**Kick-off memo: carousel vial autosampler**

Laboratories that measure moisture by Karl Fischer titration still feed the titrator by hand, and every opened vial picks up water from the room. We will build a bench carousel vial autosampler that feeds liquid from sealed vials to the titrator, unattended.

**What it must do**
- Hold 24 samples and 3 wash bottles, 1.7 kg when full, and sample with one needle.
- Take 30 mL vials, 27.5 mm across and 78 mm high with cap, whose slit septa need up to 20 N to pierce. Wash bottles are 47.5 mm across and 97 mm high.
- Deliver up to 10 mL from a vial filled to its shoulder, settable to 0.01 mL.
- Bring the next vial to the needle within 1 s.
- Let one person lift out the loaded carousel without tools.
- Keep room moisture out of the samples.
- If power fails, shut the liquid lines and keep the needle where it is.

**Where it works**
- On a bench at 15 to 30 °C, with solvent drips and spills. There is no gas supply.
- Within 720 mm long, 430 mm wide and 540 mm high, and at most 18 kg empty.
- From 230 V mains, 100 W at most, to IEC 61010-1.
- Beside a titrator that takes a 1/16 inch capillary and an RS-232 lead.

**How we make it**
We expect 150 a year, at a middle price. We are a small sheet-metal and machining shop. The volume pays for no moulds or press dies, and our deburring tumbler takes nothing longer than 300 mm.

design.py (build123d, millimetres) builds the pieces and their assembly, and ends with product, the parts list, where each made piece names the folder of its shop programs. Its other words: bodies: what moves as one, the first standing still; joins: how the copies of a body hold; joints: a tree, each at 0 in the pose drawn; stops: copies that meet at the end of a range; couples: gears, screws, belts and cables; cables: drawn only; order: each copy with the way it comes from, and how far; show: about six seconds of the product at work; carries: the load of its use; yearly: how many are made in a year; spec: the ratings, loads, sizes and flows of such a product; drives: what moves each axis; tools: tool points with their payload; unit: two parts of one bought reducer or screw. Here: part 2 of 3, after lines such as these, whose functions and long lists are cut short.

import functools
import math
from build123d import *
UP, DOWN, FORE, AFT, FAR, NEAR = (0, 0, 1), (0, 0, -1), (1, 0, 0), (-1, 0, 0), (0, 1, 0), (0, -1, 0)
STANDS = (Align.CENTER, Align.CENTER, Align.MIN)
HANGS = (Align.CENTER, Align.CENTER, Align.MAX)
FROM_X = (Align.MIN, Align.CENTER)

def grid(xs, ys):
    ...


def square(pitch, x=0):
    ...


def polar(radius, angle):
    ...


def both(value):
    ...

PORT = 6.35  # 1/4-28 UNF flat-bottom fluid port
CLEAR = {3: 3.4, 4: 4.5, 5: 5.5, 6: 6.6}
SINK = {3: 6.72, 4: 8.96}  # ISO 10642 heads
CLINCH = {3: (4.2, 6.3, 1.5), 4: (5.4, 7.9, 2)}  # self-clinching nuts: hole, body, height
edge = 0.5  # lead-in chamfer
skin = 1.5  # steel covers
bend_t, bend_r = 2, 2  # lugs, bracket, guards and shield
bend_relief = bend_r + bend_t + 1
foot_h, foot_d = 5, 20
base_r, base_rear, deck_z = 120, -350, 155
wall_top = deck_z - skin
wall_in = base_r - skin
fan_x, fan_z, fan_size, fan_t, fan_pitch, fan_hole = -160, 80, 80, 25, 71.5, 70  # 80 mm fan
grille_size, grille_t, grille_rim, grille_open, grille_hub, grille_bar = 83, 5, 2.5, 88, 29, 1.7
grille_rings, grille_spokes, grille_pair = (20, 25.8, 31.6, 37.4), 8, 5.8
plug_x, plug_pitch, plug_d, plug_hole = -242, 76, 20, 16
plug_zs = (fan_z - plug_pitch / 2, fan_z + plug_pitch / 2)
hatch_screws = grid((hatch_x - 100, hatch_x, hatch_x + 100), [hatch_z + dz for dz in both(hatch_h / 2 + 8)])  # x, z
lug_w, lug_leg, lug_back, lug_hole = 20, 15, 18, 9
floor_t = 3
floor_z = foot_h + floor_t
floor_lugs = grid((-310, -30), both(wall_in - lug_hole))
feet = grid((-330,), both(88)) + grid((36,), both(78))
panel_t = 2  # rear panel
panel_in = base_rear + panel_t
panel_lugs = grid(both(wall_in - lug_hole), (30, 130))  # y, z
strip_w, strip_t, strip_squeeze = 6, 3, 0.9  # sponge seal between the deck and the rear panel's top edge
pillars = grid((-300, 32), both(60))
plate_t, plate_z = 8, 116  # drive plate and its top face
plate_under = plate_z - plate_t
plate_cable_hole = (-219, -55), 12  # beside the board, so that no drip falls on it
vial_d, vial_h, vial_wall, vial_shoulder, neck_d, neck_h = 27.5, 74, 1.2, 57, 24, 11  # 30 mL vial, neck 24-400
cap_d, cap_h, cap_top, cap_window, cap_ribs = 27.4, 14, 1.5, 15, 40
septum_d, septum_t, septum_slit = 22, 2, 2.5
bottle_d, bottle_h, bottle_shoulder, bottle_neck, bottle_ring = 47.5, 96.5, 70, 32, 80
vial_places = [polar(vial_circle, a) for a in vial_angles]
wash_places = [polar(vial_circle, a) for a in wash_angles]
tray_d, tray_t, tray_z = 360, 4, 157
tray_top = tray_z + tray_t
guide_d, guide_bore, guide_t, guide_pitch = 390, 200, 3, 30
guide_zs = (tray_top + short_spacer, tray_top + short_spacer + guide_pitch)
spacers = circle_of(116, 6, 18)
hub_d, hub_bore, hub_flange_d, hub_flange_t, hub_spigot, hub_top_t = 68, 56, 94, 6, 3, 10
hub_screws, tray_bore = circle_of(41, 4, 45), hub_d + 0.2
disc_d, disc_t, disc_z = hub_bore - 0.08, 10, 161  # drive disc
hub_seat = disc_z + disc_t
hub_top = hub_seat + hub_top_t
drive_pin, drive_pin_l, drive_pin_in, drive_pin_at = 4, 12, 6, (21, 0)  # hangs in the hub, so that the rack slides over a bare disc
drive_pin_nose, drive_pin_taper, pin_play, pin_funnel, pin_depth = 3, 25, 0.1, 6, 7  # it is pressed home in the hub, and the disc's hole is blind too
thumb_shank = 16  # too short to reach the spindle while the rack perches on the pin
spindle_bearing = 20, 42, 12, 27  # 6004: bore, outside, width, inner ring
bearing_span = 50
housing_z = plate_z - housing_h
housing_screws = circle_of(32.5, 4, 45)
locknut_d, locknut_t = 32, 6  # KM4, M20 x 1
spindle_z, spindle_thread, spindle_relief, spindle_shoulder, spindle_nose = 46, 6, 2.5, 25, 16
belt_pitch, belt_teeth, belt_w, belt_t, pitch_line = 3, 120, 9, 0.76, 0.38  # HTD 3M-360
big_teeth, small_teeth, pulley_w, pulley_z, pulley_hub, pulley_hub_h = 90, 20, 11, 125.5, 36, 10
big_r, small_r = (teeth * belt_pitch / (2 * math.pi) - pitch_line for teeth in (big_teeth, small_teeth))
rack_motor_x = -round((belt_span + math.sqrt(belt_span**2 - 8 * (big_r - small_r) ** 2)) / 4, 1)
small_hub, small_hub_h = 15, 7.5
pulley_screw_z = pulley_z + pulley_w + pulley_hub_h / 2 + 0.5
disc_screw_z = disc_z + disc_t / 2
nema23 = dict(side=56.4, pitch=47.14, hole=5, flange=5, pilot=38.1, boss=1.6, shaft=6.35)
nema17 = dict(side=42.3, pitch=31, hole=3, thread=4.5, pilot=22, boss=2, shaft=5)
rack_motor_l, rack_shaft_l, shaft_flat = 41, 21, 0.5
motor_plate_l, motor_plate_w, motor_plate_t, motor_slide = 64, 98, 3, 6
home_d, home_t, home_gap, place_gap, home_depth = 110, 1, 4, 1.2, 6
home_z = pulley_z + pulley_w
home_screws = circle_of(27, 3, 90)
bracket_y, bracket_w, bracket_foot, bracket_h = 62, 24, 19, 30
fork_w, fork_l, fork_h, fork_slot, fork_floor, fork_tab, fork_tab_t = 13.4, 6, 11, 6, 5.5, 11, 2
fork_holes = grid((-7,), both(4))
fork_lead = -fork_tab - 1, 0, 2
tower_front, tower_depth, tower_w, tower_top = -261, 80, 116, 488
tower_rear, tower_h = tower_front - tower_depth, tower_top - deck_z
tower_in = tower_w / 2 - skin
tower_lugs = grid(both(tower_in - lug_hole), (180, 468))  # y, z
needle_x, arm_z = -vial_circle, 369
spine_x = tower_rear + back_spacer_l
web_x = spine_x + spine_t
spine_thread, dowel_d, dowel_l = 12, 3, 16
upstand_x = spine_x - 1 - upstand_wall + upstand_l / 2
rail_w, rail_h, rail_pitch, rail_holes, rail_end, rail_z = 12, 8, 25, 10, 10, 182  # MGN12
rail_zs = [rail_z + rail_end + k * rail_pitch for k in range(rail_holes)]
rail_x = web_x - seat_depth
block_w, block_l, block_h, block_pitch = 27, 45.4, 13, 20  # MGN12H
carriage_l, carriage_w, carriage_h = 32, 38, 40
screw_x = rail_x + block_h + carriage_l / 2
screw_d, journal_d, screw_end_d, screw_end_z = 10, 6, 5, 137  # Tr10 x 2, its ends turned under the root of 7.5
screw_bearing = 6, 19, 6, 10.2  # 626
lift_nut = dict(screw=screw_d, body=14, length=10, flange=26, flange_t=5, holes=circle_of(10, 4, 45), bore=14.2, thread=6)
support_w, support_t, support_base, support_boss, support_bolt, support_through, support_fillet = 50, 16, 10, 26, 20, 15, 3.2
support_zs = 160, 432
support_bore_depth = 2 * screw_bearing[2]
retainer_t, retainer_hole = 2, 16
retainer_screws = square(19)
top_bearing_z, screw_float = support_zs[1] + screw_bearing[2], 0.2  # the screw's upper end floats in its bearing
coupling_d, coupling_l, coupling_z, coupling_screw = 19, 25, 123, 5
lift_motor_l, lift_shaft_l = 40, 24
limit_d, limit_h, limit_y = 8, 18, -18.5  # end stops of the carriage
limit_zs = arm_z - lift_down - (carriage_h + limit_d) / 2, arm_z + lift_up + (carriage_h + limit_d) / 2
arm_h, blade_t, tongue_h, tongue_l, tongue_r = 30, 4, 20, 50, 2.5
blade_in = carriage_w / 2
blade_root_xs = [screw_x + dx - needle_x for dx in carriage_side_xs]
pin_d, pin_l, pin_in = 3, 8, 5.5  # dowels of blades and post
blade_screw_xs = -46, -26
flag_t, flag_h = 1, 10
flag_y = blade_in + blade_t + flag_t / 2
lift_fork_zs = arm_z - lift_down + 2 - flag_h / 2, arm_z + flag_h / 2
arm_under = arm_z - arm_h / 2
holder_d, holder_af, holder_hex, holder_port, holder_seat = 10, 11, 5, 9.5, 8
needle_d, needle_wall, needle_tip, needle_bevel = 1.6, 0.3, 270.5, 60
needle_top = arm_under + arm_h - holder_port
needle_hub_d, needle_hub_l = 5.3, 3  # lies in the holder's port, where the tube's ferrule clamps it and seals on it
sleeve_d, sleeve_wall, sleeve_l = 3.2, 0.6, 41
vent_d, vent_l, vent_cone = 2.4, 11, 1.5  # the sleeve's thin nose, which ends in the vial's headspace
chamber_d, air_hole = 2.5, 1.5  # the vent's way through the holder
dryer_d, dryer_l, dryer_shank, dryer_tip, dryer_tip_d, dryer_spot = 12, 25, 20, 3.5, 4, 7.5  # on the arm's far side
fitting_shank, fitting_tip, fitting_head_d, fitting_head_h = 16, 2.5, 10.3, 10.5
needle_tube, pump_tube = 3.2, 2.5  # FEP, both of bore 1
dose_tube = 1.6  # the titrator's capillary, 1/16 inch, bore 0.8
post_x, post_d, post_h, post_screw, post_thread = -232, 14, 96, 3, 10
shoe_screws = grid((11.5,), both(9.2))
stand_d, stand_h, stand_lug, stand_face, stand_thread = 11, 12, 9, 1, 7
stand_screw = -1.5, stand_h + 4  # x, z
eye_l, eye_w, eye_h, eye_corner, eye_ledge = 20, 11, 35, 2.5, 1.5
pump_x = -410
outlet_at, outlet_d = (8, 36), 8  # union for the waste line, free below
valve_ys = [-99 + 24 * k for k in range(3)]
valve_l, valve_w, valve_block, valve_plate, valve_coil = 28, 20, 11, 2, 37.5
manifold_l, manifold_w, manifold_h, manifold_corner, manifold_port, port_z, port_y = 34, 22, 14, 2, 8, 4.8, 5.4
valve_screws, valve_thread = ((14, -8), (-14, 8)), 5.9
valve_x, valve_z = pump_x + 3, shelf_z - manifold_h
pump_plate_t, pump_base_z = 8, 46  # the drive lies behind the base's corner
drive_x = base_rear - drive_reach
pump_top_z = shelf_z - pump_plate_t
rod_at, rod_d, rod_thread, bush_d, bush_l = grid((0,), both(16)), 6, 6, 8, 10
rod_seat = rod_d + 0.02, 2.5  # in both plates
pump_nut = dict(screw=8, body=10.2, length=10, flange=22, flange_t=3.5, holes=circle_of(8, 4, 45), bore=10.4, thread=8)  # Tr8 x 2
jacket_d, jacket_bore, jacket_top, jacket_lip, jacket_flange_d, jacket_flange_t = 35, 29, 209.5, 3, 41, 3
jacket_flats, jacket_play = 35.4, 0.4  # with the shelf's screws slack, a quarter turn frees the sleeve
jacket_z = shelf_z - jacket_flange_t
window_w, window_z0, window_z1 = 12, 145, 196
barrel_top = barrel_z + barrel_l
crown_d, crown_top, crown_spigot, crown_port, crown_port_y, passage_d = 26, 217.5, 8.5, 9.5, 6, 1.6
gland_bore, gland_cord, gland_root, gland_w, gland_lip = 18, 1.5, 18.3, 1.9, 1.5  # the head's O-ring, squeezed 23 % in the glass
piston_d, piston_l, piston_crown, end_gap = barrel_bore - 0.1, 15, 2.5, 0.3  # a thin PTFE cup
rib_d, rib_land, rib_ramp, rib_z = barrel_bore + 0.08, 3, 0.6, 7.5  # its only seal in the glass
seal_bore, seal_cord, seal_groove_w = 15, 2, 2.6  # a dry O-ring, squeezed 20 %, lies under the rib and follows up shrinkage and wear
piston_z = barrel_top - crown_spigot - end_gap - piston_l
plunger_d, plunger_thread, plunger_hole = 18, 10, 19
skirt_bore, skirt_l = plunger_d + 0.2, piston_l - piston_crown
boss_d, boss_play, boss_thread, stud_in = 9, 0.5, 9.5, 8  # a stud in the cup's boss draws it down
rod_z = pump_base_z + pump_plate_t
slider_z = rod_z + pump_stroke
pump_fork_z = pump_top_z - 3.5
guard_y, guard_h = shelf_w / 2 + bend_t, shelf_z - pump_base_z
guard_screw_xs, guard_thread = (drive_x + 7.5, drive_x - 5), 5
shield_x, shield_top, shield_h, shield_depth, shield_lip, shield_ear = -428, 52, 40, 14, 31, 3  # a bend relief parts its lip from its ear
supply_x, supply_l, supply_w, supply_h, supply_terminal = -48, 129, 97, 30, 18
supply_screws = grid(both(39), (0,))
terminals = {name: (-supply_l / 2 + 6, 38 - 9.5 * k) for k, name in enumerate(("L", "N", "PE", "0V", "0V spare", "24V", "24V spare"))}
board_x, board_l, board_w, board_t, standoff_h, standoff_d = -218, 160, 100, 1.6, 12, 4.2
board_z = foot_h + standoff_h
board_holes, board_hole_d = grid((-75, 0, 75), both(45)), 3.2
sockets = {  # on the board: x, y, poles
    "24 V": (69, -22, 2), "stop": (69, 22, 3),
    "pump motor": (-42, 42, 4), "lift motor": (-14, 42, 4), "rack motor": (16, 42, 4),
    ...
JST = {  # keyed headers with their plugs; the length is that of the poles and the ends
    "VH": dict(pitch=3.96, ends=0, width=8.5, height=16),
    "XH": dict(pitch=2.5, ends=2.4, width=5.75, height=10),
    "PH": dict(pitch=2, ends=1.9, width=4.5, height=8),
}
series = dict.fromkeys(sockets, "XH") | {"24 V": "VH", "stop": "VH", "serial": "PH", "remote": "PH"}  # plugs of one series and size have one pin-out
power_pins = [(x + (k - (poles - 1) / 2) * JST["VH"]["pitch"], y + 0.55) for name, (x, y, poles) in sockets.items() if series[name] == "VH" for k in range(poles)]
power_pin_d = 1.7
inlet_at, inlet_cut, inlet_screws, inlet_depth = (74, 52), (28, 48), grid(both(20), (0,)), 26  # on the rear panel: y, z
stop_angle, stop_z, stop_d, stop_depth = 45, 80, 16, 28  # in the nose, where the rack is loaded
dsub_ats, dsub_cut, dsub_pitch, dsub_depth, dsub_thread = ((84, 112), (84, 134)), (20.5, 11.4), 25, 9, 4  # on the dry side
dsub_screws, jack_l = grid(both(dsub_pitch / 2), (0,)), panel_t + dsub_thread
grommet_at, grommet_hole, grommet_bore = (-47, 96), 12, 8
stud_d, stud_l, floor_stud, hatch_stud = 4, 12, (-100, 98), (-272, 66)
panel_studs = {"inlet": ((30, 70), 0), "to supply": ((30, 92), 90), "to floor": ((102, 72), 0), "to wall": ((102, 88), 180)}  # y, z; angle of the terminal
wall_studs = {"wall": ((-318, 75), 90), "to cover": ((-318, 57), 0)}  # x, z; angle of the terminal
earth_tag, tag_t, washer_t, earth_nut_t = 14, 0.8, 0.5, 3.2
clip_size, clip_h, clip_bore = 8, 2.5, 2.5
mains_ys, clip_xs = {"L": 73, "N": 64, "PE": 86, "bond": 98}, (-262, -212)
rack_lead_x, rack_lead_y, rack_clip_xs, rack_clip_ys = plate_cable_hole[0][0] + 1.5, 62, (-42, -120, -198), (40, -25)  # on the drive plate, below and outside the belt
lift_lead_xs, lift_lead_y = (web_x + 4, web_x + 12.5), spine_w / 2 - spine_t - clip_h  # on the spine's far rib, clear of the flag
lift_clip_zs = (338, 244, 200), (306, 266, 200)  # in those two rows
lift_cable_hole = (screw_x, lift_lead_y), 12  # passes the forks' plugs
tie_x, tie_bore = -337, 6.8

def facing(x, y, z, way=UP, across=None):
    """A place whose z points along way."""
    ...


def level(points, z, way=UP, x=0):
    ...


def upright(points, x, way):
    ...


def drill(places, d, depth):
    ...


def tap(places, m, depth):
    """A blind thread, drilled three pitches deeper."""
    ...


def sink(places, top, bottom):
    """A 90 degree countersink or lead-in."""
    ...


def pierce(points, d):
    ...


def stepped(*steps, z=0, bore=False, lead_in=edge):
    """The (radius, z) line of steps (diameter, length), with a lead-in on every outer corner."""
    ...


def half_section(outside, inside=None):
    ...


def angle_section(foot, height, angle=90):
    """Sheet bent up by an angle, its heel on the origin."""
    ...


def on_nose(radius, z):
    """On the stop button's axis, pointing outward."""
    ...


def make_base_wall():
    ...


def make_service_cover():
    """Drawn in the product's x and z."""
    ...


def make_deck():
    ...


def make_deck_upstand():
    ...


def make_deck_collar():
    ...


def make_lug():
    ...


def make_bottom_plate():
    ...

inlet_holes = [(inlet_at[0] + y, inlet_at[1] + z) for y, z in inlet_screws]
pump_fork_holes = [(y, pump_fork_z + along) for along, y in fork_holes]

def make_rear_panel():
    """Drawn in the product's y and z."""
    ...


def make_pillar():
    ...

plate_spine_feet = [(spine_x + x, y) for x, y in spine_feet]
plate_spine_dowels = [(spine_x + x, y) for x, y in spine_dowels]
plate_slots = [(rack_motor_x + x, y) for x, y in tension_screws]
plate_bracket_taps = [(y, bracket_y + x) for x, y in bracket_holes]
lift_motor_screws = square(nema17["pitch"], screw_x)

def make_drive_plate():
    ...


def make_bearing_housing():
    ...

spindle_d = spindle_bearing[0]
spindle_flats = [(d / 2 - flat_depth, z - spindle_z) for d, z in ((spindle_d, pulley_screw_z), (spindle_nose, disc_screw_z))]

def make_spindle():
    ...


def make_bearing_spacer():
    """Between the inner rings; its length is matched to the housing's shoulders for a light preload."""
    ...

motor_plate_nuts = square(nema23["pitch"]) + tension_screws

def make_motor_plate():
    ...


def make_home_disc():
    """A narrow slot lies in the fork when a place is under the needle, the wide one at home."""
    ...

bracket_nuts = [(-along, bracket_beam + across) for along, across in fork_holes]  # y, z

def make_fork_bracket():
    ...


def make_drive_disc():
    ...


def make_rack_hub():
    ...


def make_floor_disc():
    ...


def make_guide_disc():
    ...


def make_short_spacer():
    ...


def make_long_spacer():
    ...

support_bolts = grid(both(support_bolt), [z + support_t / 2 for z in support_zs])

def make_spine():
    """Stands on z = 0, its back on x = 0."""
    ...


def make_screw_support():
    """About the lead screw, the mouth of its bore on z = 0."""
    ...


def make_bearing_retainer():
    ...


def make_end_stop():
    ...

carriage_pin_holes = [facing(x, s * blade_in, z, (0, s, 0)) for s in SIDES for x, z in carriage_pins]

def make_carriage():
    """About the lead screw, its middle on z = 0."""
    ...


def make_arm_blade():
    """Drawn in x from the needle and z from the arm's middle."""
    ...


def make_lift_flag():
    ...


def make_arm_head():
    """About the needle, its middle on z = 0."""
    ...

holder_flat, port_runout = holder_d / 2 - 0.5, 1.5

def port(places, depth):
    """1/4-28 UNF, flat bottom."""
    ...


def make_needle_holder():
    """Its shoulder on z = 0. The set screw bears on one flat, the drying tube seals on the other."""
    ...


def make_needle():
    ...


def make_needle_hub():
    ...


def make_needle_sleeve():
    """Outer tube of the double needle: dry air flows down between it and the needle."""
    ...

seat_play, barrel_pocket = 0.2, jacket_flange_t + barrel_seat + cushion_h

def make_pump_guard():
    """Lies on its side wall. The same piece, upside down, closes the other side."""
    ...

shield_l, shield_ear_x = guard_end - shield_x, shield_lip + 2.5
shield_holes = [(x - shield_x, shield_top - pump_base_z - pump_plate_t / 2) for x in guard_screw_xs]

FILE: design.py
def make_motor_shield():
    """Keeps drips from the valves off the pump's motor. Lies on its face, y counts down from its top."""
    with BuildPart() as shield:
        extrude(Rot(0, 0, 90) * angle_section(shield_h, shield_depth), amount=shield_lip, dir=FORE)
        with Locations((0, bend_relief)):
            Box(shield_l, shield_h - bend_relief, bend_t, align=Align.MIN)
        with Locations((shield_ear_x, -shield_ear)):
            Box(shield_l - shield_ear_x, shield_h, bend_t, align=Align.MIN)
        drill(level(shield_holes, bend_t), CLEAR[3], bend_t)
    return shield.part


plunger_l, seal_land = piston_z + skirt_l - pump_top_z, skirt_l - rib_z - seal_groove_w / 2
plunger_line = stepped((plunger_d, plunger_l - seal_land - seal_groove_w), (seal_bore, seal_groove_w), (plunger_d, seal_land), lead_in=0.3)
boss_well = boss_d + boss_play, skirt_l + boss_play


def make_plunger():
    """Its hollow nose reaches round the piston's boss and bears under the crown."""
    with BuildPart() as plunger:
        revolve(half_section(plunger_line))
        drill([facing(0, 0, plunger_l)], *boss_well)
        tap([facing(0, 0, 0, DOWN), facing(0, 0, plunger_l - boss_well[1])], 4, plunger_thread)
    return plunger.part


rib_foot, rib_top, skirt_lead_in = rib_z - rib_land / 2, rib_z + rib_land / 2, 0.4
piston_line = [(piston_d / 2, 0), (piston_d / 2, rib_foot - rib_ramp), (rib_d / 2, rib_foot), (rib_d / 2, rib_top), (piston_d / 2, rib_top + rib_ramp), *stepped((piston_d, piston_l), lead_in=0.2)[2:]]


def make_piston():
    with BuildPart() as piston:
        revolve(half_section(piston_line))
        mouth = [facing(0, 0, 0, DOWN)]
        drill(mouth, skirt_bore, skirt_l)
        sink(mouth, skirt_bore + 2 * skirt_lead_in, skirt_bore)
        Cylinder(boss_d / 2, skirt_l, align=STANDS)
        tap(mouth, 4, boss_thread)
    return piston.part


crown_h = crown_top - barrel_top
crown_collar = jacket_top - jacket_lip - barrel_top
crown_line = stepped(
    (piston_d, gland_lip), (gland_root, gland_w), (piston_d, crown_spigot - gland_lip - gland_w),
    (jacket_bore - seat_play, crown_collar), (crown_d, crown_h - crown_collar), z=-crown_spigot, lead_in=0.2,
)
crown_ports = grid((0,), both(crown_port_y))


def make_pump_head():
    """Its shoulder on z = 0."""
    with BuildPart() as crown:
        revolve(half_section(crown_line))
        port(level(crown_ports, crown_h), crown_port)
        drill(level(crown_ports, crown_h), passage_d, crown_h + crown_spigot)
    return crown.part


jacket_l = jacket_top - jacket_z
jacket_line = stepped((jacket_flange_d, jacket_flange_t), (jacket_d, jacket_l - jacket_flange_t))
jacket_inside = stepped((jacket_bore, jacket_l - jacket_lip), (crown_d + seat_play, jacket_lip), bore=True, lead_in=0.3)


def make_pump_sleeve():
    with BuildPart() as jacket:
        revolve(half_section(jacket_line, jacket_inside))
        with BuildSketch(Plane.YZ):
            with Locations((0, (window_z0 + window_z1) / 2 - jacket_z)):
                SlotOverall(window_z1 - window_z0, window_w, rotation=90)
        extrude(amount=jacket_d, mode=Mode.SUBTRACT)
        Box(2 * jacket_flange_d, jacket_flats, jacket_l, align=STANDS, mode=Mode.INTERSECT)
    return jacket.part


def make_controller_board():
    with BuildPart() as board:
        with BuildSketch():
            Rectangle(board_l, board_w)
            pierce(board_holes, board_hole_d)
            pierce(power_pins, power_pin_d)
        extrude(amount=board_t)
    return board.part


# ================================================================ standard parts
KEY = {"ISO4762": {3: 2.5, 4: 3, 5: 4}, "ISO7380": {3: 2, 4: 2.5, 5: 3}, "ISO10642": {3: 2, 4: 2.5}, "ISO4026": {3: 1.5, 4: 2, 5: 2.5}}
CAP_HEAD = {3: 5.5, 4: 7, 5: 8.5}
SCREWS = {
    "Pillar screw": ("ISO7380", 5, 12), "Plate screw": ("ISO4762", 5, 16), "Lug screw": ("ISO7380", 4, 8), "Cover screw": ("ISO7380", 4, 6),
    "Supply screw": ("ISO7380", 3, 6), "Board screw": ("ISO7380", 3, 6), "Inlet screw": ("ISO7380", 3, 10), "Fan screw": ("ISO10642", 4, 40),
    "Housing screw": ("ISO4762", 5, 14), "Rack motor screw": ("ISO4762", 4, 10), "Tension screw": ("ISO4762", 4, 14),
    "Home disc screw": ("ISO7380", 3, 6), "Bracket screw": ("ISO7380", 4, 8), "Fork screw": ("ISO7380", 3, 6),
    "Motor pulley screw": ("ISO4026", 3, 4), "Spindle pulley screw": ("ISO4026", 5, 8), "Drive disc screw": ("ISO4026", 5, 10),
    "Hub screw": ("ISO10642", 4, 10), "Spacer screw": ("ISO10642", 4, 25), "Guide screw": ("ISO7380", 4, 10),
    "Spine screw": ("ISO4762", 4, 16), "Lift motor screw": ("ISO4762", 3, 12), "Rail screw": ("ISO4762", 3, 10), "Support screw": ("ISO4762", 4, 16),
    "Retainer screw": ("ISO7380", 3, 8), "Coupling screw": ("ISO4026", 4, 6), "End stop screw": ("ISO4762", 4, 25),
    "Carriage screw": ("ISO4762", 3, 35), "Nut screw": ("ISO4762", 3, 10), "Blade screw": ("ISO7380", 4, 12), "Arm screw": ("ISO7380", 4, 12),
    "Holder screw": ("ISO4026", 5, 12), "Tower screw": ("ISO7380", 4, 12),
    "Foot screw": ("ISO10642", 3, 8), "Post screw": ("ISO4762", 4, 10), "Sensor post screw": ("ISO4762", 4, 8), "Sensor screw": ("ISO7380", 3, 16),
    "Pump bolt": ("ISO4762", 4, 8), "Pump motor screw": ("ISO10642", 3, 12), "Rod foot screw": ("ISO10642", 3, 10), "Rod screw": ("ISO4762", 3, 10),
    "Pump nut screw": ("ISO7380", 3, 10), "Plunger screw": ("ISO4762", 4, 16), "Piston stud": ("ISO4026", 4, 16), "Guard screw": ("ISO7380", 3, 6), "Shield screw": ("ISO7380", 3, 8),
    "Shelf screw": ("ISO4762", 3, 12), "Valve screw": ("ISO4762", 3, 10),
}


@functools.cache
def screw(standard, d, length):
    r, tip = d / 2, 0.1 * d
    head = {
        "ISO4762": [(r, 0), (CAP_HEAD[d] / 2, 0), (CAP_HEAD[d] / 2, 0.9 * d), (CAP_HEAD[d] / 2 - tip, d)],
        "ISO7380": [(r, 0), (0.95 * d, 0), (0.95 * d, 0.1 * d), (0.85 * d, 0.25 * d), (0.65 * d, 0.43 * d), (0.4 * d, 0.55 * d)],
        "ISO10642": [(r, -0.62 * d), (1.12 * d, 0)],
        "ISO4026": [(r, 0)],
    }[standard]
    with BuildPart() as part:
        revolve(half_section([(r - tip, -length), (r, tip - length), *head]))
        with BuildSketch(Plane.XY.offset(head[-1][1])):
            RegularPolygon(KEY[standard][d] / 2, 6, major_radius=False)
        extrude(amount=-0.45 * d, mode=Mode.SUBTRACT)
    return part.part


def screws(name, places):
    return [place * screw(*SCREWS[name]) for place in places]


def set_screws(name, tips):
    """Placed by their tips."""
    return screws(name, [tip * Pos(0, 0, SCREWS[name][2]) for tip in tips])


@functools.cache
def ring(outside, bore, height, lead_in=0.1):
    with BuildPart() as part:
        revolve(half_section(stepped((outside, height), lead_in=lead_in), stepped((bore, height), bore=True, lead_in=lead_in) if bore else None))
    return part.part


@functools.cache
def hex_nut(d, flats, height):
    with BuildPart() as part:
        with BuildSketch():
            RegularPolygon(flats / 2, 6, major_radius=False)
            Circle(d / 2, mode=Mode.SUBTRACT)
        extrude(amount=height)
    return part.part


def inner_ring(bearing):
    bore, _, width, shoulder = bearing
    return ring(shoulder, bore, width, bore / 40 + 0.1)


def outer_ring(bearing):
    bore, outside, width, shoulder = bearing
    return ring(outside, shoulder + 0.2, width, bore / 40 + 0.1)


def make_foot():
    with BuildPart() as part:
        Cone(0.42 * foot_d, foot_d / 2, foot_h, align=HANGS)
    return part.part


@functools.cache
def clinch_nut(m):
    hole, body, height = CLINCH[m]
    with BuildPart() as part:
        Cylinder(body / 2, height, align=STANDS)
        Cylinder(hole / 2, 0.9, align=HANGS)
        Hole(m / 2)
    return part.part


@functools.cache
def insert_nut(m):
    """ISO 10511, with a nylon ring."""
    flats, steel, height = {3: (5.5, 2.4, 4), 4: (7, 3.2, 5)}[m]
    with BuildPart() as part:
        add(hex_nut(m, flats, steel))
        Cylinder(0.47 * flats, height, align=STANDS)
        Hole(m / 2)
    return part.part


def make_circlip():
    with BuildPart() as part:
        with BuildSketch():
            Circle(11 / 2)
            Circle(5 / 2, mode=Mode.SUBTRACT)
            Rectangle(11, 4.2, align=FROM_X, mode=Mode.SUBTRACT)
        extrude(amount=0.7)
    return part.part


def o_ring(bore, cord=seal_cord):
    with BuildPart() as part:
        Torus((bore + cord) / 2, cord / 2)
    return part.part


def make_lock_nut():
    with BuildPart() as part:
        revolve(half_section([(locknut_d / 2, 0), (locknut_d / 2, locknut_t - 1.7), (13, locknut_t)], stepped((spindle_d, locknut_t), bore=True)))
        with PolarLocations(locknut_d / 2, 4):
            Box(4, 4, 2 * locknut_t, mode=Mode.SUBTRACT)
    return part.part


def knurled(d, ribs, depth=0.3):
    with BuildSketch() as outline:
        Polygon(*[polar(d / 2 - depth * (k % 2), 180 * k / ribs) for k in range(2 * ribs)], align=None)
    return outline.sketch


def make_drive_pin():
    r, land = drive_pin / 2, drive_pin_l - drive_pin_nose
    with BuildPart() as part:
        revolve(half_section([(r - 0.4, 0), (r, 0.4), (r, land), (r - drive_pin_nose * math.tan(math.radians(drive_pin_taper)), drive_pin_l)]))
    return part.part


def make_panel_seal():
    """Hangs under the deck."""
    with BuildPart() as part:
        Box(strip_w, 2 * wall_in, strip_t, align=(Align.MIN, Align.CENTER, Align.MAX))
    return part.part


def make_thumb_screw():
    """DIN 653 M6."""
    with BuildPart() as part:
        Cylinder(6 / 2, thumb_shank, align=HANGS)
        extrude(knurled(24, 30, 0.4), amount=5)
    return part.part


# ================================================================ bought units
def stepper_case(frame, length):
    """Its face on z = 0, the lead leaves toward +x."""
    side = frame["side"]
    with BuildPart() as case:
        for top, height, corner in ((0, length, 0.13 * side), (0, 8, 0.06 * side), (8 - length, 8, 0.06 * side)):
            with BuildSketch(Plane.XY.offset(top)) as stack:
                Rectangle(side, side)
                chamfer(stack.vertices(), corner)
            extrude(amount=-height)
        Cylinder(frame["pilot"] / 2, frame["boss"], align=STANDS)
        with Locations((side / 2, 0, 5 - length)):
            Box(8, 14, 7)
        drill([facing(0, 0, -8)], 0.6 * side, length - 16)
        drill([facing(0, 0, frame["boss"])], frame["shaft"] + 0.06, length)
        drill(level(square(frame["pitch"]), 0), frame["hole"], frame.get("thread", length))
        if "flange" in frame:
            with Locations(*level(square(side), -frame["flange"])):
                Box(19, 19, length, align=HANGS, mode=Mode.SUBTRACT)
    return case.part


def stepper_rotor(frame, length, shaft, threaded=False):
    with BuildPart() as rotor:
        with Locations((0, 0, -8.2)):
            Cylinder(0.3 * frame["side"] - 0.2, length - 16.4, align=HANGS)
        with Locations((0, 0, shaft)):
            Cylinder(frame["shaft"] / 2, shaft + length - 3, align=HANGS)
        if threaded:
            with Locations((0, 0, shaft)):
                Cylinder(pump_nut["screw"] / 2, shaft - frame["boss"] - 1, align=HANGS)
        else:
            with Locations((0, shaft_flat - frame["shaft"] / 2, frame["boss"] + 1.5)):
                Box(frame["shaft"], 1, shaft, align=(Align.CENTER, Align.MAX, Align.MIN), mode=Mode.SUBTRACT)
    return rotor.part


def toothed(radius, teeth):
    with BuildSketch() as wheel:
        Circle(radius)
        with PolarLocations(radius - 0.3, teeth):
            Circle(0.9, mode=Mode.SUBTRACT)
    return wheel.sketch


def make_spindle_pulley():
    with BuildPart() as pulley:
        extrude(toothed(big_r, big_teeth), amount=pulley_w)
        Cylinder(pulley_hub / 2, pulley_w + pulley_hub_h, align=STANDS)
        Hole(spindle_d / 2)
        sink([facing(0, 0, 0, DOWN)], spindle_d + 2 * edge, spindle_d)
        drill(level(home_screws, pulley_w), 3, 7)
        drill([facing(0, -pulley_hub / 2, pulley_screw_z - pulley_z, NEAR)], 5, pulley_hub / 2)
    return pulley.part


def make_motor_pulley():
    with BuildPart() as pulley:
        extrude(toothed(small_r, small_teeth), amount=pulley_w)
        with Locations((0, 0, -0.5), (0, 0, pulley_w + 0.5)):
            Cylinder(small_r + 2.5, 1)
        Cylinder(small_hub / 2, small_hub_h, align=HANGS)
        Hole(nema23["shaft"] / 2 + 0.01)
        drill([facing(0, -small_hub / 2, -small_hub_h / 2, NEAR)], 3, small_hub / 2)
    return pulley.part


def belt_outline(more):
    wrap = math.degrees(math.acos((big_r - small_r) / -rack_motor_x))
    big = [polar(big_r + more, a) for a in (180 + wrap, 0, 180 - wrap)]
    small = [(rack_motor_x + x, y) for x, y in (polar(small_r + more, a) for a in (180 - wrap, 180, 180 + wrap))]
    with BuildSketch() as outline:
        with BuildLine():
            ThreePointArc(*big)
            Line(big[2], small[0])
            ThreePointArc(*small)
            Line(small[2], big[0])
        make_face()
    return outline.sketch


def make_belt():
    """Its back only: the teeth lie in the pulleys' grooves."""
    with BuildPart() as belt:
        extrude(belt_outline(belt_t), amount=belt_w, dir=UP)
        extrude(belt_outline(0), amount=belt_w, dir=UP, mode=Mode.SUBTRACT)
    return belt.part


def make_fork():
    """The flag passes along x, the beam crosses over the origin."""
    with BuildPart() as fork:
        Box(fork_l, fork_w, fork_h, align=STANDS)
        Box(fork_tab, fork_w, fork_tab_t, align=(Align.MAX, Align.CENTER, Align.MIN))
        with Locations((fork_lead[0], 0, 0)):
            Box(2, 4, 4, align=(Align.MIN, Align.CENTER, Align.MIN))
        with Locations((0, 0, fork_floor)):
            Box(fork_l, fork_slot, fork_h, align=STANDS, mode=Mode.SUBTRACT)
        drill(level(fork_holes, fork_tab_t), 3.2, fork_tab_t)
    return fork.part


rail_sink = 4.5


def make_rail():
    """Runs along z, its underside on x = 0."""
    with BuildPart() as rail:
        with BuildSketch():
            Rectangle(rail_h, rail_w, align=FROM_X)
            pierce(grid((rail_h - 2,), both(rail_w / 2)), 2)
        extrude(amount=rail_zs[-1] + rail_end - rail_z)
        tops = upright([(0, z - rail_z) for z in rail_zs], rail_h, FORE)
        drill(tops, 3.5, rail_h)
        drill(tops, 6, rail_sink)
    return rail.part


def make_rail_block():
    with BuildPart() as block:
        with BuildSketch():
            with Locations((3, 0)):
                Rectangle(block_h - 3, block_w, align=FROM_X)
            Rectangle(rail_h + 0.05, rail_w + 0.06, align=FROM_X, mode=Mode.SUBTRACT)
            with Locations(*grid((rail_h - 2,), both(rail_w / 2))):
                Circle(0.97)
        extrude(amount=block_l / 2, both=True)
        drill(upright(square(block_pitch), block_h, FORE), 3, 4)
    return block.part


journal_nut_t = 5
screw_thread_z, screw_shoulder_z = support_zs[0] - journal_nut_t - 2, support_zs[0] + support_bore_depth
clip_z = top_bearing_z + screw_bearing[2] + screw_float


def make_lead_screw():
    """Drawn at the product's heights."""
    steps = (screw_end_d, screw_thread_z), (journal_d, screw_shoulder_z), (screw_d, top_bearing_z - screw_float), (journal_d, clip_z), (5, clip_z + 0.75), (journal_d, clip_z + 2.5)
    line, z = [], screw_end_z
    for d, end in steps:
        line, z = line + [(d / 2, z), (d / 2, end)], end
    with BuildPart() as part:
        revolve(half_section(line))
        with Locations((0, shaft_flat - screw_end_d / 2, screw_end_z)):
            Box(screw_end_d, 1, 11, align=(Align.CENTER, Align.MAX, Align.MIN), mode=Mode.SUBTRACT)
    return part.part


def flange_nut(size):
    """Of a lead screw. Its flange stands on z = 0."""
    with BuildPart() as nut:
        Cylinder(size["flange"] / 2, size["flange_t"], align=STANDS)
        Cylinder(size["body"] / 2, size["length"], align=HANGS)
        Hole(size["screw"] / 2 + 0.03)
        drill(level(size["holes"], size["flange_t"]), CLEAR[3], size["flange_t"])
    return nut.part


coupling_screw_zs = coupling_screw, coupling_l - coupling_screw


def make_coupling():
    with BuildPart() as coupling:
        revolve(half_section(stepped((coupling_d, coupling_l)), stepped((screw_end_d + 0.02, coupling_l), bore=True)))
        for k, z in enumerate((-3, -1, 1, 3)):
            with Locations(Pos(0, 0, coupling_l / 2 + z) * Rot(0, 0, 180 * k) * Pos(-5, 0, 0)):
                Box(coupling_d, coupling_d, 0.5, align=(Align.MIN, Align.CENTER, Align.CENTER), mode=Mode.SUBTRACT)
        drill([facing(0, -coupling_d / 2, z, NEAR) for z in coupling_screw_zs], 4, coupling_d / 2)
    return coupling.part


def make_fan():
    with BuildPart() as fan:
        with BuildSketch():
            RectangleRounded(fan_size, fan_size, 4)
            Circle(38, mode=Mode.SUBTRACT)
            pierce(square(fan_pitch), CLEAR[4])
        extrude(amount=fan_t)
        with Locations((0, 0, 2)):
            Cylinder(16, fan_t - 2, align=STANDS)
        with Locations(Pos(0, 0, fan_t - 1.5) * Rot(0, 0, 45), Pos(0, 0, fan_t - 1.5) * Rot(0, 0, -45)):
            Box(78, 3, 3)
        with Locations(*[Rot(0, 0, 360 * k / 7) * Pos(24.5, 0, 11) * Rot(38, 0, 0) for k in range(7)]):
            Box(23, 23, 1)
    return fan.part


def make_fan_guard():
    with BuildSketch() as opening:
        Circle(grille_open / 2)
        Rectangle(grille_size - 2 * grille_rim, grille_size - 2 * grille_rim, mode=Mode.INTERSECT)
    with BuildPart() as guard:
        with BuildSketch():
            RectangleRounded(grille_size, grille_size, 2)
            add(opening.sketch, mode=Mode.SUBTRACT)
        extrude(amount=grille_t)
        with BuildSketch(Plane.XY.offset(grille_t)):
            for radius in reversed(grille_rings):
                Circle(radius + grille_bar / 2)
                Circle(radius - grille_bar / 2, mode=Mode.SUBTRACT)
            Circle(grille_hub / 2)
            with Locations(*[Rot(0, 0, 360 * k / grille_spokes) * Pos(0, y) for k in range(grille_spokes // 2) for y in both(grille_pair / 2)]):
                Rectangle(grille_open + 2, grille_bar)
            Rectangle(grille_size - grille_rim, grille_size - grille_rim, mode=Mode.INTERSECT)
        extrude(amount=-2)
        drill(level(square(fan_pitch), grille_t), CLEAR[4], grille_t)
        sink(level(square(fan_pitch), grille_t), SINK[4], CLEAR[4])
    return guard.part


def make_hole_plug():
    r, barb = plug_hole / 2 - 0.05, 0.45
    with BuildPart() as plug:
        with BuildSketch(Plane.XZ):
            with BuildLine():
                Polyline((0, 0), (r - 1, 0), (r - 1, -7), (r - 0.4, -7), (r + barb, -skin - 0.7), (r, -skin - 0.1), (r, 0), (plug_d / 2, 0), (plug_d / 2, 0.6))
                RadiusArc((plug_d / 2, 0.6), (0, 2), -36.5)
                Line((0, 2), (0, 0))
            make_face()
        revolve()
        with Locations(*[Rot(0, 0, a) for a in (0, 60, 120)]):
            Box(plug_d, 1.5, 7, align=HANGS, mode=Mode.SUBTRACT)
    return plug.part


def make_vial():
    r, throat, neck_z = vial_d / 2, neck_d / 2 - 3, vial_h - neck_h
    with BuildPart() as vial:
        with BuildSketch(Plane.XZ) as section:
            outside = (r, 0), (r, vial_shoulder + 3), (neck_d / 2 - 1, neck_z - 1), (neck_d / 2 - 1, neck_z + 2), (neck_d / 2, neck_z + 3), (neck_d / 2, vial_h)
            Polygon((0, 0), *outside, (throat, vial_h), (throat, neck_z - 2), (r - vial_wall, vial_shoulder), (r - vial_wall, vial_wall), (0, vial_wall), align=None)
            fillet(section.vertices().sort_by_distance((*outside[1], 0))[0], 3.5)
            fillet(section.vertices().sort_by_distance((*outside[0], 0))[0], 1.5)
        revolve()
    return vial.part


def make_vial_cap():
    """Its top on z = 0."""
    with BuildPart() as cap:
        with BuildSketch(Plane.XY.offset(-1)):
            add(knurled(cap_d, cap_ribs, 0.2))
        extrude(amount=1 - cap_h)
        Cone(cap_d / 2 - 0.25, cap_d / 2 - 0.7, 1, align=HANGS)
        drill([facing(0, 0, -cap_top)], neck_d, cap_h)
        Hole(cap_window / 2)
    return cap.part

def make_wash_bottle():
    r, neck = bottle_d / 2, bottle_neck / 2
    ridges = [point for z in (bottle_h - 9, bottle_h - 4.5) for point in ((neck, z - 1.3), (neck + 1.8, z - 0.3), (neck + 1.8, z + 0.3), (neck, z + 1.3))]
    outside = [(r - 3, 0), (r, 3), (r, bottle_shoulder), (r - 1, bottle_shoulder + 4), (neck + 2, bottle_ring - 1.5), (neck + 4.5, bottle_ring - 0.5), (neck + 4.5, bottle_ring + 0.5), (neck, bottle_ring + 1.5), *ridges, (neck, bottle_h)]
    inside = [(0, 0), (0, 1.2), (r - 3.5, 1.2), (r - 1.2, 3.5), (r - 1.2, bottle_shoulder + 1), (neck - 1.5, bottle_ring - 1), (neck - 1.5, bottle_h)]
    with BuildPart() as bottle:
        revolve(half_section(outside, inside))
    return bottle.part


@functools.cache
def fitting(tube=0):
    """Flangeless nut with the ferrule for its tube, the ferrule's face on z = 0; without a tube, a plug."""
    with BuildPart() as nut:
        revolve(half_section([(2.5, 0), (2.5, fitting_tip), (PORT / 2, fitting_tip), (PORT / 2, fitting_shank - 1.5), (fitting_head_d / 2 - 0.5, fitting_shank)]))
        with BuildSketch(Plane.XY.offset(fitting_shank)):
            add(knurled(fitting_head_d, 16))
        extrude(amount=fitting_head_h)
        if tube:
            Hole(tube / 2 + 0.02)
    return nut.part


def make_drying_tube():
    """The face of its tip on z = 0; the sieve that fills it is left out."""
    with BuildPart() as dryer:
        outside = stepped((dryer_tip_d, dryer_tip), (PORT, dryer_shank - dryer_tip), (dryer_d, dryer_l), lead_in=0.3)
        revolve(half_section(outside, stepped((air_hole, dryer_shank + 1), (dryer_d - 2, dryer_l - 2), (air_hole, 1), bore=True, lead_in=0.1)))
    return dryer.part


valve_ports = (manifold_l / 2, -port_y, FORE), (manifold_l / 2, port_y, FORE), (-manifold_l / 2, 0, AFT)  # common, normally closed, normally open


def make_valve_base():
    with BuildPart() as base:
        Box(manifold_l, manifold_w, manifold_h, align=STANDS)
        fillet(base.edges().filter_by(Axis.Z), manifold_corner)
        mouths = [facing(x, y, port_z, way) for x, y, way in valve_ports]
        port(mouths, manifold_port)
        drill(mouths, passage_d, manifold_port + 5)
        drill(level(valve_screws, manifold_h), 3, valve_thread)
    return base.part


def make_valve_block():
    with BuildPart() as block:
        Box(valve_l, valve_w, valve_block, align=HANGS)
    return block.part


def make_valve_yoke():
    with BuildPart() as yoke:
        Box(valve_l, valve_w, valve_plate, align=HANGS)
    return yoke.part


lead_box, lead_box_z = (5, 12, 15), -18


def make_valve_coil():
    with BuildPart() as coil:
        Box(valve_l, valve_w, valve_coil, align=HANGS)
        chamfer(coil.edges().filter_by(Axis.Z), 0.6)
        with Locations((-valve_l / 2, 0, lead_box_z)):
            Box(*lead_box)
    return coil.part


rod_l = pump_top_z - rod_z + 2 * rod_seat[1]
rod_ends = [facing(0, 0, 0, DOWN), facing(0, 0, rod_l)]


def make_guide_rod():
    with BuildPart() as rod:
        revolve(half_section(stepped((rod_d, rod_l), lead_in=0.2)))
        tap(rod_ends, 3, rod_thread)
    return rod.part


outlet_l = 14


def make_outlet_union():
    with BuildPart() as union:
        Cylinder(11 / 2, 3, align=STANDS)
        Cylinder(outlet_d / 2, outlet_l, align=HANGS)
        Hole(pump_tube / 2 + 0.02)
    return union.part


def make_vial_sensor():
    """Stands on its post, the lens toward +x."""
    with BuildPart() as eye:
        with BuildSketch(Plane.XZ.offset(-stand_face)) as side:
            Rectangle(eye_l, eye_h, align=(Align.CENTER, Align.MIN))
            fillet(side.vertices().group_by(Axis.Y)[-1], eye_corner)
            chamfer(side.vertices().sort_by_distance((eye_l / 2, 0, 0))[0], eye_corner)
            with Locations((-eye_l / 2, 0)):
                Rectangle(eye_ledge, eye_ledge, align=(Align.MAX, Align.MIN))
            pierce([(stand_screw[0], stand_screw[1] - stand_h)], 3.2)
        extrude(amount=eye_w)
        with Locations((2.5, stand_face - eye_w / 2, eye_h)):
            Cone(2.2, 1.5, 2, align=STANDS)
        with Locations((eye_l / 2, stand_face - eye_w / 2, eye_h / 2)):
            Box(1, 7, 20)
    return eye.part


def make_power_supply():
    with BuildPart() as supply:
        Box(supply_l, supply_w, supply_h, align=STANDS)
        with Locations((-supply_l / 2, 0, supply_terminal)):
            Box(26, supply_w - 2, supply_h, align=STANDS, mode=Mode.SUBTRACT)
        with Locations(*[(x, y + 4.75, supply_terminal) for x, y in terminals.values()]):
            Box(12, 1, 4, align=STANDS)
        with Locations(*[(x, y, supply_h) for x, y in grid(range(-40, 60, 8), both(22))]):
            Box(3, 34, 2, mode=Mode.SUBTRACT)
        drill(level(supply_screws, 0, DOWN), 3, 4)
    return supply.part


def make_mains_inlet():
    """Its flange lies on z = 0, the body is below."""
    with BuildPart() as inlet:
        with BuildSketch():
            RectangleRounded(48, 58, 4)
            pierce(inlet_screws, CLEAR[3])
        extrude(amount=3)
        Box(inlet_cut[0] - 0.6, inlet_cut[1] - 0.6, inlet_depth, align=HANGS)
        with Locations((0, -12, 3)):
            Box(24, 16, 17, align=HANGS, mode=Mode.SUBTRACT)
        with Locations((-7, -13, -14), (7, -13, -14), (0, -9, -14)):
            Box(2, 4, 13, align=STANDS)
        with Locations((0, 2, 3)):
            Box(24, 7, 1, align=STANDS)
        with Locations(Pos(0, 16, 3) * Rot(0, 10, 0)):
            Box(19, 12, 6)
    return inlet.part


def make_stop_button():
    with BuildPart() as button:
        revolve(half_section([(stop_d / 2 - 0.5, -stop_depth), (stop_d / 2 - 0.5, -12), (stop_d / 2, -12), (stop_d / 2, 0), (10, 0), (10, 5), (6, 5), (6, 10), (14, 11), (14, 17), (9, 20)]))
    return button.part


def make_d_sub():
    """Its flange lies under z = 0, with a nut on each ear."""
    with BuildPart() as socket:
        with BuildSketch():
            RectangleRounded(31, 12.5, 1)
        extrude(amount=-1)
        with BuildSketch() as shell:
            Trapezoid(17, 8, 80)
            fillet(shell.vertices(), 2)
        extrude(amount=6)
        Box(19, 10.6, dsub_depth, align=HANGS)
        with Locations(*dsub_screws):
            Cylinder(2.5, dsub_thread, align=HANGS)
        drill(level(dsub_screws, 0), 3, dsub_thread)
        drill(level([(2.77 * k / 2, 1.42 * (k % 2 * 2 - 1)) for k in range(-4, 5)], 6), 1, 5)
    return socket.part


def make_jack_screw():
    with BuildPart() as jack:
        add(hex_nut(3, 5, 4))
        Cylinder(2, 0.8, align=STANDS)
        Cylinder(3 / 2, jack_l, align=HANGS)
    return jack.part


def grommet(hole, bore, wall, lip):
    with BuildPart() as part:
        outside = stepped((hole + 2 * lip, lip), (hole, wall), (hole + 2 * lip, lip), z=-lip, lead_in=0.2)
        revolve(half_section(outside, stepped((bore, wall + 2 * lip), z=-lip, bore=True, lead_in=0.2)))
    return part.part


def make_lead_clip():
    """The lead runs along x."""
    with BuildPart() as clip:
        Box(clip_size, clip_size, 1, align=STANDS)
        Box(clip_size / 2, clip_bore + 2, 2 * clip_h, align=STANDS)
        drill([facing(clip_size, 0, clip_h, FORE)], clip_bore, 2 * clip_size)
    return clip.part


def make_cable_tie():
    """On its mount; the leads run along x."""
    height = plate_under - grommet_at[1]
    with BuildPart() as tie:
        Box(12, 12, 4, align=STANDS)
        Box(2.5, 2.5, height, align=STANDS)
        with Locations(facing(0, 0, height, FORE)):
            Cylinder(tie_bore / 2 + 1, 2.5)
            Cylinder(tie_bore / 2, 2.5, mode=Mode.SUBTRACT)
    return tie.part


def make_toothed_washer():
    with BuildPart() as washer:
        with BuildSketch():
            add(knurled(8, 11, 0.9))
            Circle(4.3 / 2, mode=Mode.SUBTRACT)
        extrude(amount=washer_t)
    return washer.part


def make_ring_terminal():
    with BuildPart() as tag:
        with BuildSketch():
            Circle(4)
            Rectangle(earth_tag, 4, align=FROM_X)
            Circle(4.3 / 2, mode=Mode.SUBTRACT)
        extrude(amount=tag_t)
        with Locations((earth_tag, 0, 0)):
            Box(6, 4, 4, align=(Align.MAX, Align.CENTER, Align.MIN))
    return tag.part


@functools.cache
def board_plug(poles, pitch, ends, width, height):
    """A keyed JST header with its plug."""
    length = poles * pitch + ends
    with BuildPart() as plug:
        Box(length, width, height - 3, align=STANDS)
        Box(length - 1.2, width - 1.6, height, align=STANDS)
    return plug.part


def plugs(kind, poles):
    return [Pos(board_x + x, y, board_z + board_t) * board_plug(poles, **JST[kind]) for name, (x, y, n) in sockets.items() if (series[name], n) == (kind, poles)]


# ================================================================ places
def on_panel(y, z):
    """On the outside of the rear panel."""
    return facing(base_rear, y, z, AFT, NEAR)


def on_near_wall(x, z, out=0):
    return facing(x, -base_r - out, z, NEAR, FORE)


def on_arm(y):
    """Flat pieces of the arm, which reach from y toward the near side."""
    return facing(needle_x, y, arm_z, NEAR, FORE)


def screwed(places, points, z):
    return [place * Pos(x, y, z) for place in places for x, y in points]


tower_place = Pos(tower_front, 0, deck_z)
fork_places = [
    facing(0, bracket_y, home_z + home_t / 2, NEAR, FORE),
    *[facing(web_x, flag_y, z, FORE, UP) for z in lift_fork_zs],
    facing(base_rear, 0, pump_fork_z, AFT, UP),
]
lug_places = [
    *[facing(x, math.copysign(wall_in, y), floor_z, UP, (0, -y, 0)) for x, y in floor_lugs],
    *[facing(panel_in, math.copysign(wall_in, y), z, FORE, (0, -y, 0)) for y, z in panel_lugs],
    *[facing(tower_rear + skin, math.copysign(tower_in, y), z, FORE, (0, -y, 0)) for y, z in tower_lugs],
]
fitting_places = [
    Pos(needle_x, 0, needle_top),
    *level(crown_ports, crown_top - crown_port, x=pump_x),
    *[facing(pump_x + x, valve_y + y, valve_z + port_z, way) * Pos(0, 0, -manifold_port) for valve_y in valve_ys for x, y, way in valve_ports],
]
port_tubes = [needle_tube, pump_tube, pump_tube, needle_tube, pump_tube, 0, pump_tube, pump_tube, dose_tube, pump_tube, pump_tube, 0]  # 0: plugged
fittings = {size: [place for place, tube in zip(fitting_places, port_tubes) if tube == size] for size in (needle_tube, pump_tube, dose_tube, 0)}
stop_nut_af, stop_nut_t = 19, 3
stop_nut_r = math.sqrt(wall_in**2 - (stop_nut_af / 2) ** 2)  # two of its flats' edges bear in the curved wall
fan_places = [on_near_wall(fan_x + x, fan_z + z, grille_t) for x, z in square(fan_pitch)]
earth_studs = {  # one for each ring terminal: its place, the thickness of the sheet
    "floor": (facing(*floor_stud, floor_z, UP, AFT), floor_t),
    **{name: (facing(panel_in, y, z, FORE, DOWN) * Rot(0, 0, angle), panel_t) for name, ((y, z), angle) in panel_studs.items()},
    **{name: (facing(x, wall_in, z, NEAR, FORE) * Rot(0, 0, angle), skin) for name, ((x, z), angle) in wall_studs.items()},
    "cover": (facing(hatch_stud[0], base_r, hatch_stud[1], NEAR, DOWN), skin),
}
tag_places = {name: place for name, (place, _) in earth_studs.items()}
bracket_place = facing(0, bracket_y, plate_z, UP, FAR)
m4_clinch_places = [
    *[place * Pos(lug_hole, 0, bend_t) for place in lug_places],
    *[facing(x, wall_in, z, NEAR) for x, z in hatch_screws],
    *level(motor_plate_nuts, plate_z + motor_plate_t, x=rack_motor_x),
]
m3_clinch_places = [
    *level(shoe_screws, wall_top, DOWN, post_x),
    *[bracket_place * place for place in upright(bracket_nuts, bend_t, FORE)],
    *upright(pump_fork_holes, panel_in, FORE),
]
cover_screw_places = upright(panel_lugs, base_rear, AFT) + upright(tower_lugs, tower_rear, AFT) + [facing(x, base_r + skin, z, FAR) for x, z in hatch_screws]
clip_places = [
    *level(grid(clip_xs, mains_ys.values()), floor_z),
    *[facing(x, lift_lead_y + clip_h, z, NEAR, UP) for x, zs in zip(lift_lead_xs, lift_clip_zs) for z in zs],
    *[facing(x, rack_lead_y, plate_z, UP, FORE) for x in rack_clip_xs],
    *[facing(rack_lead_x, y, plate_z, UP, FAR) for y in rack_clip_ys],
]
guard_screw_places = [
    *[facing(guard_screw_xs[0], y, pump_top_z + pump_plate_t / 2, (0, y, 0)) for y in both(guard_y)],
    *[facing(x, guard_y, pump_base_z + pump_plate_t / 2, FAR) for x in guard_screw_xs],
]
coil_z = valve_z - valve_block - valve_plate
cap_z = tray_top + vial_h + septum_t + cap_top
pump_nut_place = facing(drive_x, 0, slider_z, DOWN, FORE)
rack_motor_place = Pos(rack_motor_x, 0, plate_z) * Rot(0, 0, 180)

if __name__ == "__main__":
    lug, pillar, foot, fork, support, end_stop, blade = make_lug(), make_pillar(), make_foot(), make_fork(), make_screw_support(), make_end_stop(), make_arm_blade()
    guide, short, long, vial, cap, guard = make_guide_disc(), make_short_spacer(), make_long_spacer(), make_vial(), make_vial_cap(), make_pump_guard()
    hole_plug, clip, tag, d_sub = make_hole_plug(), make_lead_clip(), make_ring_terminal(), make_d_sub()
    toothed_washer, rod, jack_screw = make_toothed_washer(), make_guide_rod(), make_jack_screw()
    valve = make_valve_base(), make_valve_block(), make_valve_yoke(), make_valve_coil()
    screw_bearing_zs = support_zs[0], support_zs[0] + screw_bearing[2], top_bearing_z
    assembly = Compound(children=[
        Pos(0, 0, foot_h) * make_bottom_plate(),  # Bottom plate-1
        *[Pos(x, y, foot_h) * foot for x, y in feet],  # Foot
        *[Pos(x, y, floor_z) * pillar for x, y in pillars],  # Pillar
        *screws("Pillar screw", level(pillars, foot_h, DOWN)),  # Pillar screw
        Pos(supply_x, 0, floor_z) * make_power_supply(),  # Power supply-1
        *screws("Supply screw", level(supply_screws, foot_h, DOWN, supply_x)),  # Supply screw
        *[Pos(board_x + x, y, foot_h) * ring(standoff_d, 3, standoff_h) for x, y in board_holes],  # Standoff
        Pos(board_x, 0, board_z) * make_controller_board(),  # Controller board-1
        *screws("Board screw", level(board_holes, board_z + board_t, x=board_x)),  # Board screw
        *plugs("VH", 2),  # Power plug
        *plugs("VH", 3),  # Stop plug
        *plugs("XH", 2),  # Two-pole plug
        *plugs("XH", 3),  # Three-pole plug
        *plugs("XH", 4),  # Four-pole plug
        *plugs("PH", 3),  # Serial plug
        *plugs("PH", 4),  # Remote plug
        *[place * Pos(0, 0, -t) * ring(stud_d, 0, stud_l) for place, t in earth_studs.values()],  # Earth stud
        *[place * tag for place in tag_places.values()],  # Ring terminal
        *[place * Pos(0, 0, tag_t) * toothed_washer for place in tag_places.values()],  # Toothed washer
        *[place * Pos(0, 0, tag_t + washer_t) * hex_nut(stud_d, 7, earth_nut_t) for place in tag_places.values()],  # Earth nut
        *[place * clip for place in clip_places],  # Lead clip
        facing(tie_x, grommet_at[0], plate_under, DOWN, FORE) * make_cable_tie(),  # Cable tie-1
        Pos(0, 0, foot_h) * make_base_wall(),  # Base wall-1
        Pos(0, 0, wall_top) * make_deck(),  # Deck-1
        Pos(0, 0, deck_z) * make_deck_collar(),  # Deck collar-1
        Pos(upstand_x, 0, deck_z) * make_deck_upstand(),  # Deck upstand-1
        Pos(base_rear, 0, wall_top) * make_panel_seal(),  # Panel seal-1
        *[place * lug for place in lug_places],  # Lug
        *screws("Lug screw", level(floor_lugs, foot_h, DOWN)),  # Lug screw
        *[place * clinch_nut(4) for place in m4_clinch_places],  # Clinch nut
        *[place * clinch_nut(3) for place in m3_clinch_places],  # Small clinch nut
        facing(0, base_r + skin, 0, NEAR, FORE) * make_service_cover(),  # Service cover-1
        facing(fan_x, -wall_in, fan_z, FAR, FORE) * make_fan(),  # Fan-1
        on_near_wall(fan_x, fan_z) * make_fan_guard(),  # Fan guard-1
        *screws("Fan screw", fan_places),  # Fan screw
        *[place * Pos(0, 0, -grille_t - skin - fan_t) * Rot(180, 0, 0) * insert_nut(4) for place in fan_places],  # Fan nut
        *[on_near_wall(plug_x, z) * hole_plug for z in plug_zs],  # Hole plug
        facing(base_rear, 0, 0, FORE, FAR) * make_rear_panel(),  # Rear panel-1
        *screws("Cover screw", cover_screw_places),  # Cover screw
        on_panel(*inlet_at) * make_mains_inlet(),  # Mains inlet-1
        *screws("Inlet screw", screwed([on_panel(*inlet_at)], inlet_screws, 3)),  # Inlet screw
        *[place * insert_nut(3) for place in upright(inlet_holes, panel_in, FORE)],  # Inlet nut
        *[on_panel(*at) * Pos(0, 0, -panel_t) * d_sub for at in dsub_ats],  # D-sub socket
        *[place * jack_screw for place in screwed([on_panel(*at) for at in dsub_ats], dsub_screws, 0)],  # Jack screw
        on_nose(base_r, stop_z) * make_stop_button(),  # Stop button-1
        on_nose(stop_nut_r - stop_nut_t, stop_z) * hex_nut(stop_d, stop_nut_af, stop_nut_t),  # Stop button nut-1
        facing(base_rear, *grommet_at, FORE) * grommet(grommet_hole, grommet_bore, panel_t, 2),  # Grommet-1
        Pos(0, 0, plate_under) * make_drive_plate(),  # Drive plate-1
        Pos(*lift_cable_hole[0], plate_under) * grommet(lift_cable_hole[1], 6, plate_t, 1),  # Lift grommet-1
        Pos(*plate_cable_hole[0], plate_under) * grommet(plate_cable_hole[1], 6, plate_t, 1),  # Rack grommet-1
        *screws("Plate screw", level(pillars, plate_z)),  # Plate screw
        Pos(0, 0, housing_z) * make_bearing_housing(),  # Bearing housing-1
        *screws("Housing screw", level(housing_screws, plate_z)),  # Housing screw
        *[Pos(0, 0, housing_z + z) * outer_ring(spindle_bearing) for z in (0, bearing_span)],  # Spindle bearing outer
        *[Pos(0, 0, housing_z + z) * inner_ring(spindle_bearing) for z in (0, bearing_span)],  # Spindle bearing inner
        Pos(0, 0, housing_z + spindle_bearing[2]) * make_bearing_spacer(),  # Bearing spacer-1
        Pos(0, 0, spindle_z) * make_spindle(),  # Spindle-1
        Pos(0, 0, housing_z - locknut_t) * make_lock_nut(),  # Lock nut-1
        Pos(0, 0, pulley_z) * make_spindle_pulley(),  # Spindle pulley-1
        *set_screws("Spindle pulley screw", [facing(0, -spindle_flats[0][0], pulley_screw_z, NEAR)]),  # Spindle pulley screw
        Pos(0, 0, home_z) * make_home_disc(),  # Home disc-1
        *screws("Home disc screw", level(home_screws, home_z + home_t)),  # Home disc screw
        Pos(0, 0, pulley_z + (pulley_w - belt_w) / 2) * make_belt(),  # Belt-1
        Pos(rack_motor_x, 0, plate_z) * make_motor_plate(),  # Motor plate-1
        rack_motor_place * stepper_case(nema23, rack_motor_l),  # Rack motor-1
        Pos(rack_motor_x, 0, plate_z) * stepper_rotor(nema23, rack_motor_l, rack_shaft_l),  # Rack motor rotor-1
        *screws("Rack motor screw", level(square(nema23["pitch"]), plate_z - nema23["flange"], DOWN, rack_motor_x)),  # Rack motor screw
        *[place * ring(9, 4.3, 0.8) for place in level(plate_slots, plate_under, DOWN)],  # Tension washer
        *screws("Tension screw", level(plate_slots, plate_under - 0.8, DOWN)),  # Tension screw
        Pos(rack_motor_x, 0, pulley_z) * make_motor_pulley(),  # Motor pulley-1
        *set_screws("Motor pulley screw", [facing(rack_motor_x, shaft_flat - nema23["shaft"] / 2, pulley_z - small_hub_h / 2, NEAR)]),  # Motor pulley screw
        bracket_place * make_fork_bracket(),  # Fork bracket-1
        *screws("Bracket screw", level(plate_bracket_taps, plate_z + bend_t)),  # Bracket screw
        *[place * fork for place in fork_places],  # Optical fork
        *screws("Fork screw", screwed(fork_places, fork_holes, fork_tab_t)),  # Fork screw
        Pos(0, 0, disc_z) * make_drive_disc(),  # Drive disc-1
        *set_screws("Drive disc screw", [facing(0, -spindle_flats[1][0], disc_screw_z, NEAR)]),  # Drive disc screw
        Pos(0, 0, tray_top - hub_spigot) * make_rack_hub(),  # Rack hub-1
        facing(*drive_pin_at, hub_seat + drive_pin_in, DOWN) * make_drive_pin(),  # Drive pin-1
        Pos(0, 0, hub_top) * make_thumb_screw(),  # Thumb screw-1
        Pos(0, 0, tray_z) * make_floor_disc(),  # Floor disc-1
        *screws("Hub screw", level(hub_screws, tray_z, DOWN)),  # Hub screw
        *[Pos(0, 0, z) * guide for z in guide_zs],  # Guide disc
        *[Pos(x, y, tray_top) * short for x, y in spacers],  # Short spacer
        *[Pos(x, y, guide_zs[0] + guide_t) * long for x, y in spacers],  # Long spacer
        *screws("Spacer screw", level(spacers, tray_z, DOWN)),  # Spacer screw
        *screws("Guide screw", level(spacers, guide_zs[1] + guide_t)),  # Guide screw
        *[Pos(x, y, tray_top) * vial for x, y in vial_places],  # Vial
        *[Pos(x, y, tray_top + vial_h) * ring(septum_d, septum_slit, septum_t) for x, y in vial_places],  # Septum
        *[Pos(x, y, cap_z) * cap for x, y in vial_places],  # Vial cap
        Pos(*wash_places[0], tray_top) * make_wash_bottle(),  # Wash bottle-1
        Pos(spine_x, 0, plate_z) * make_spine(),  # Spine-1
        *[Pos(x, y, plate_under) * ring(dowel_d, 0, dowel_l, 0.3) for x, y in plate_spine_dowels],  # Spine dowel
        *screws("Spine screw", level(plate_spine_feet, plate_under, DOWN)),  # Spine screw
        Pos(rail_x, 0, rail_z) * make_rail(),  # Rail-1
        *screws("Rail screw", upright(grid((0,), rail_zs), rail_x + rail_h - rail_sink, FORE)),  # Rail screw
        Pos(rail_x, 0, arm_z) * make_rail_block(),  # Rail block-1
        *[Pos(screw_x, 0, z) * support for z in support_zs],  # Screw support
        *screws("Support screw", upright(support_bolts, rail_x + support_base, FORE)),  # Support screw
        Pos(screw_x, 0, support_zs[0] - retainer_t) * make_bearing_retainer(),  # Bearing retainer-1
        *screws("Retainer screw", level(retainer_screws, support_zs[0] - retainer_t, DOWN, screw_x)),  # Retainer screw
        *[Pos(screw_x, 0, z) * outer_ring(screw_bearing) for z in screw_bearing_zs],  # Screw bearing outer
        *[Pos(screw_x, 0, z) * inner_ring(screw_bearing) for z in screw_bearing_zs],  # Screw bearing inner
        Pos(screw_x, 0, 0) * make_lead_screw(),  # Lead screw-1
        Pos(screw_x, 0, support_zs[0] - journal_nut_t) * hex_nut(journal_d, 10, journal_nut_t),  # Journal nut-1
        Pos(screw_x, 0, clip_z) * make_circlip(),  # Circlip-1
        Pos(screw_x, 0, coupling_z) * make_coupling(),  # Coupling-1
        *set_screws("Coupling screw", [facing(screw_x, shaft_flat - screw_end_d / 2, coupling_z + z, NEAR) for z in coupling_screw_zs]),  # Coupling screw
        Pos(screw_x, 0, plate_under) * stepper_case(nema17, lift_motor_l),  # Lift motor-1
        Pos(screw_x, 0, plate_under) * stepper_rotor(nema17, lift_motor_l, lift_shaft_l),  # Lift motor rotor-1
        *screws("Lift motor screw", level(lift_motor_screws, plate_z)),  # Lift motor screw
        *[facing(web_x, limit_y, z, FORE) * end_stop for z in limit_zs],  # End stop
        *screws("End stop screw", upright(grid((limit_y,), limit_zs), web_x + limit_h, FORE)),  # End stop screw
        Pos(screw_x, 0, arm_z) * make_carriage(),  # Carriage-1
        *screws("Carriage screw", upright([(y, arm_z + z) for y, z in square(block_pitch)], screw_x + carriage_l / 2, FORE)),  # Carriage screw
        Pos(screw_x, 0, arm_z + carriage_h / 2) * flange_nut(lift_nut),  # Lead nut-1
        *screws("Nut screw", level(lift_nut["holes"], arm_z + carriage_h / 2 + lift_nut["flange_t"], x=screw_x)),  # Nut screw
        *[Pos(screw_x, 0, arm_z) * place * Pos(0, 0, 1 - pin_in) * ring(pin_d, 0, pin_l, 0.3) for place in carriage_pin_holes],  # Blade pin
        *[on_arm(y) * blade for y in (-blade_in, blade_in + blade_t)],  # Arm blade
        on_arm(flag_y + flag_t / 2) * make_lift_flag(),  # Lift flag-1
        *screws("Blade screw", [facing(needle_x + x, y, arm_z, (0, y, 0)) for y in (-blade_in - blade_t, flag_y + flag_t / 2) for x in blade_root_xs]),  # Blade screw
        Pos(needle_x, 0, arm_z) * make_arm_head(),  # Arm head-1
        *screws("Arm screw", [facing(needle_x + x, y, arm_z, (0, y, 0)) for y in both(blade_in + blade_t) for x in blade_screw_xs]),  # Arm screw
        Pos(needle_x, 0, arm_under) * make_needle_holder(),  # Needle holder-1
        *set_screws("Holder screw", [facing(needle_x, -holder_flat, arm_z, NEAR)]),  # Holder screw
        Pos(needle_x, 0, needle_tip) * make_needle(),  # Needle-1
        Pos(needle_x, 0, needle_top - needle_hub_l) * make_needle_hub(),  # Needle hub-1
        Pos(needle_x, 0, arm_under + holder_seat - sleeve_l - vent_l) * make_needle_sleeve(),  # Needle sleeve-1
        facing(needle_x, holder_flat, arm_z, FAR) * make_drying_tube(),  # Drying tube-1
        *[place * fitting(needle_tube) for place in fittings[needle_tube]],  # Tube fitting
        *[place * fitting(pump_tube) for place in fittings[pump_tube]],  # Small tube fitting
        *[place * fitting(dose_tube) for place in fittings[dose_tube]],  # Capillary fitting
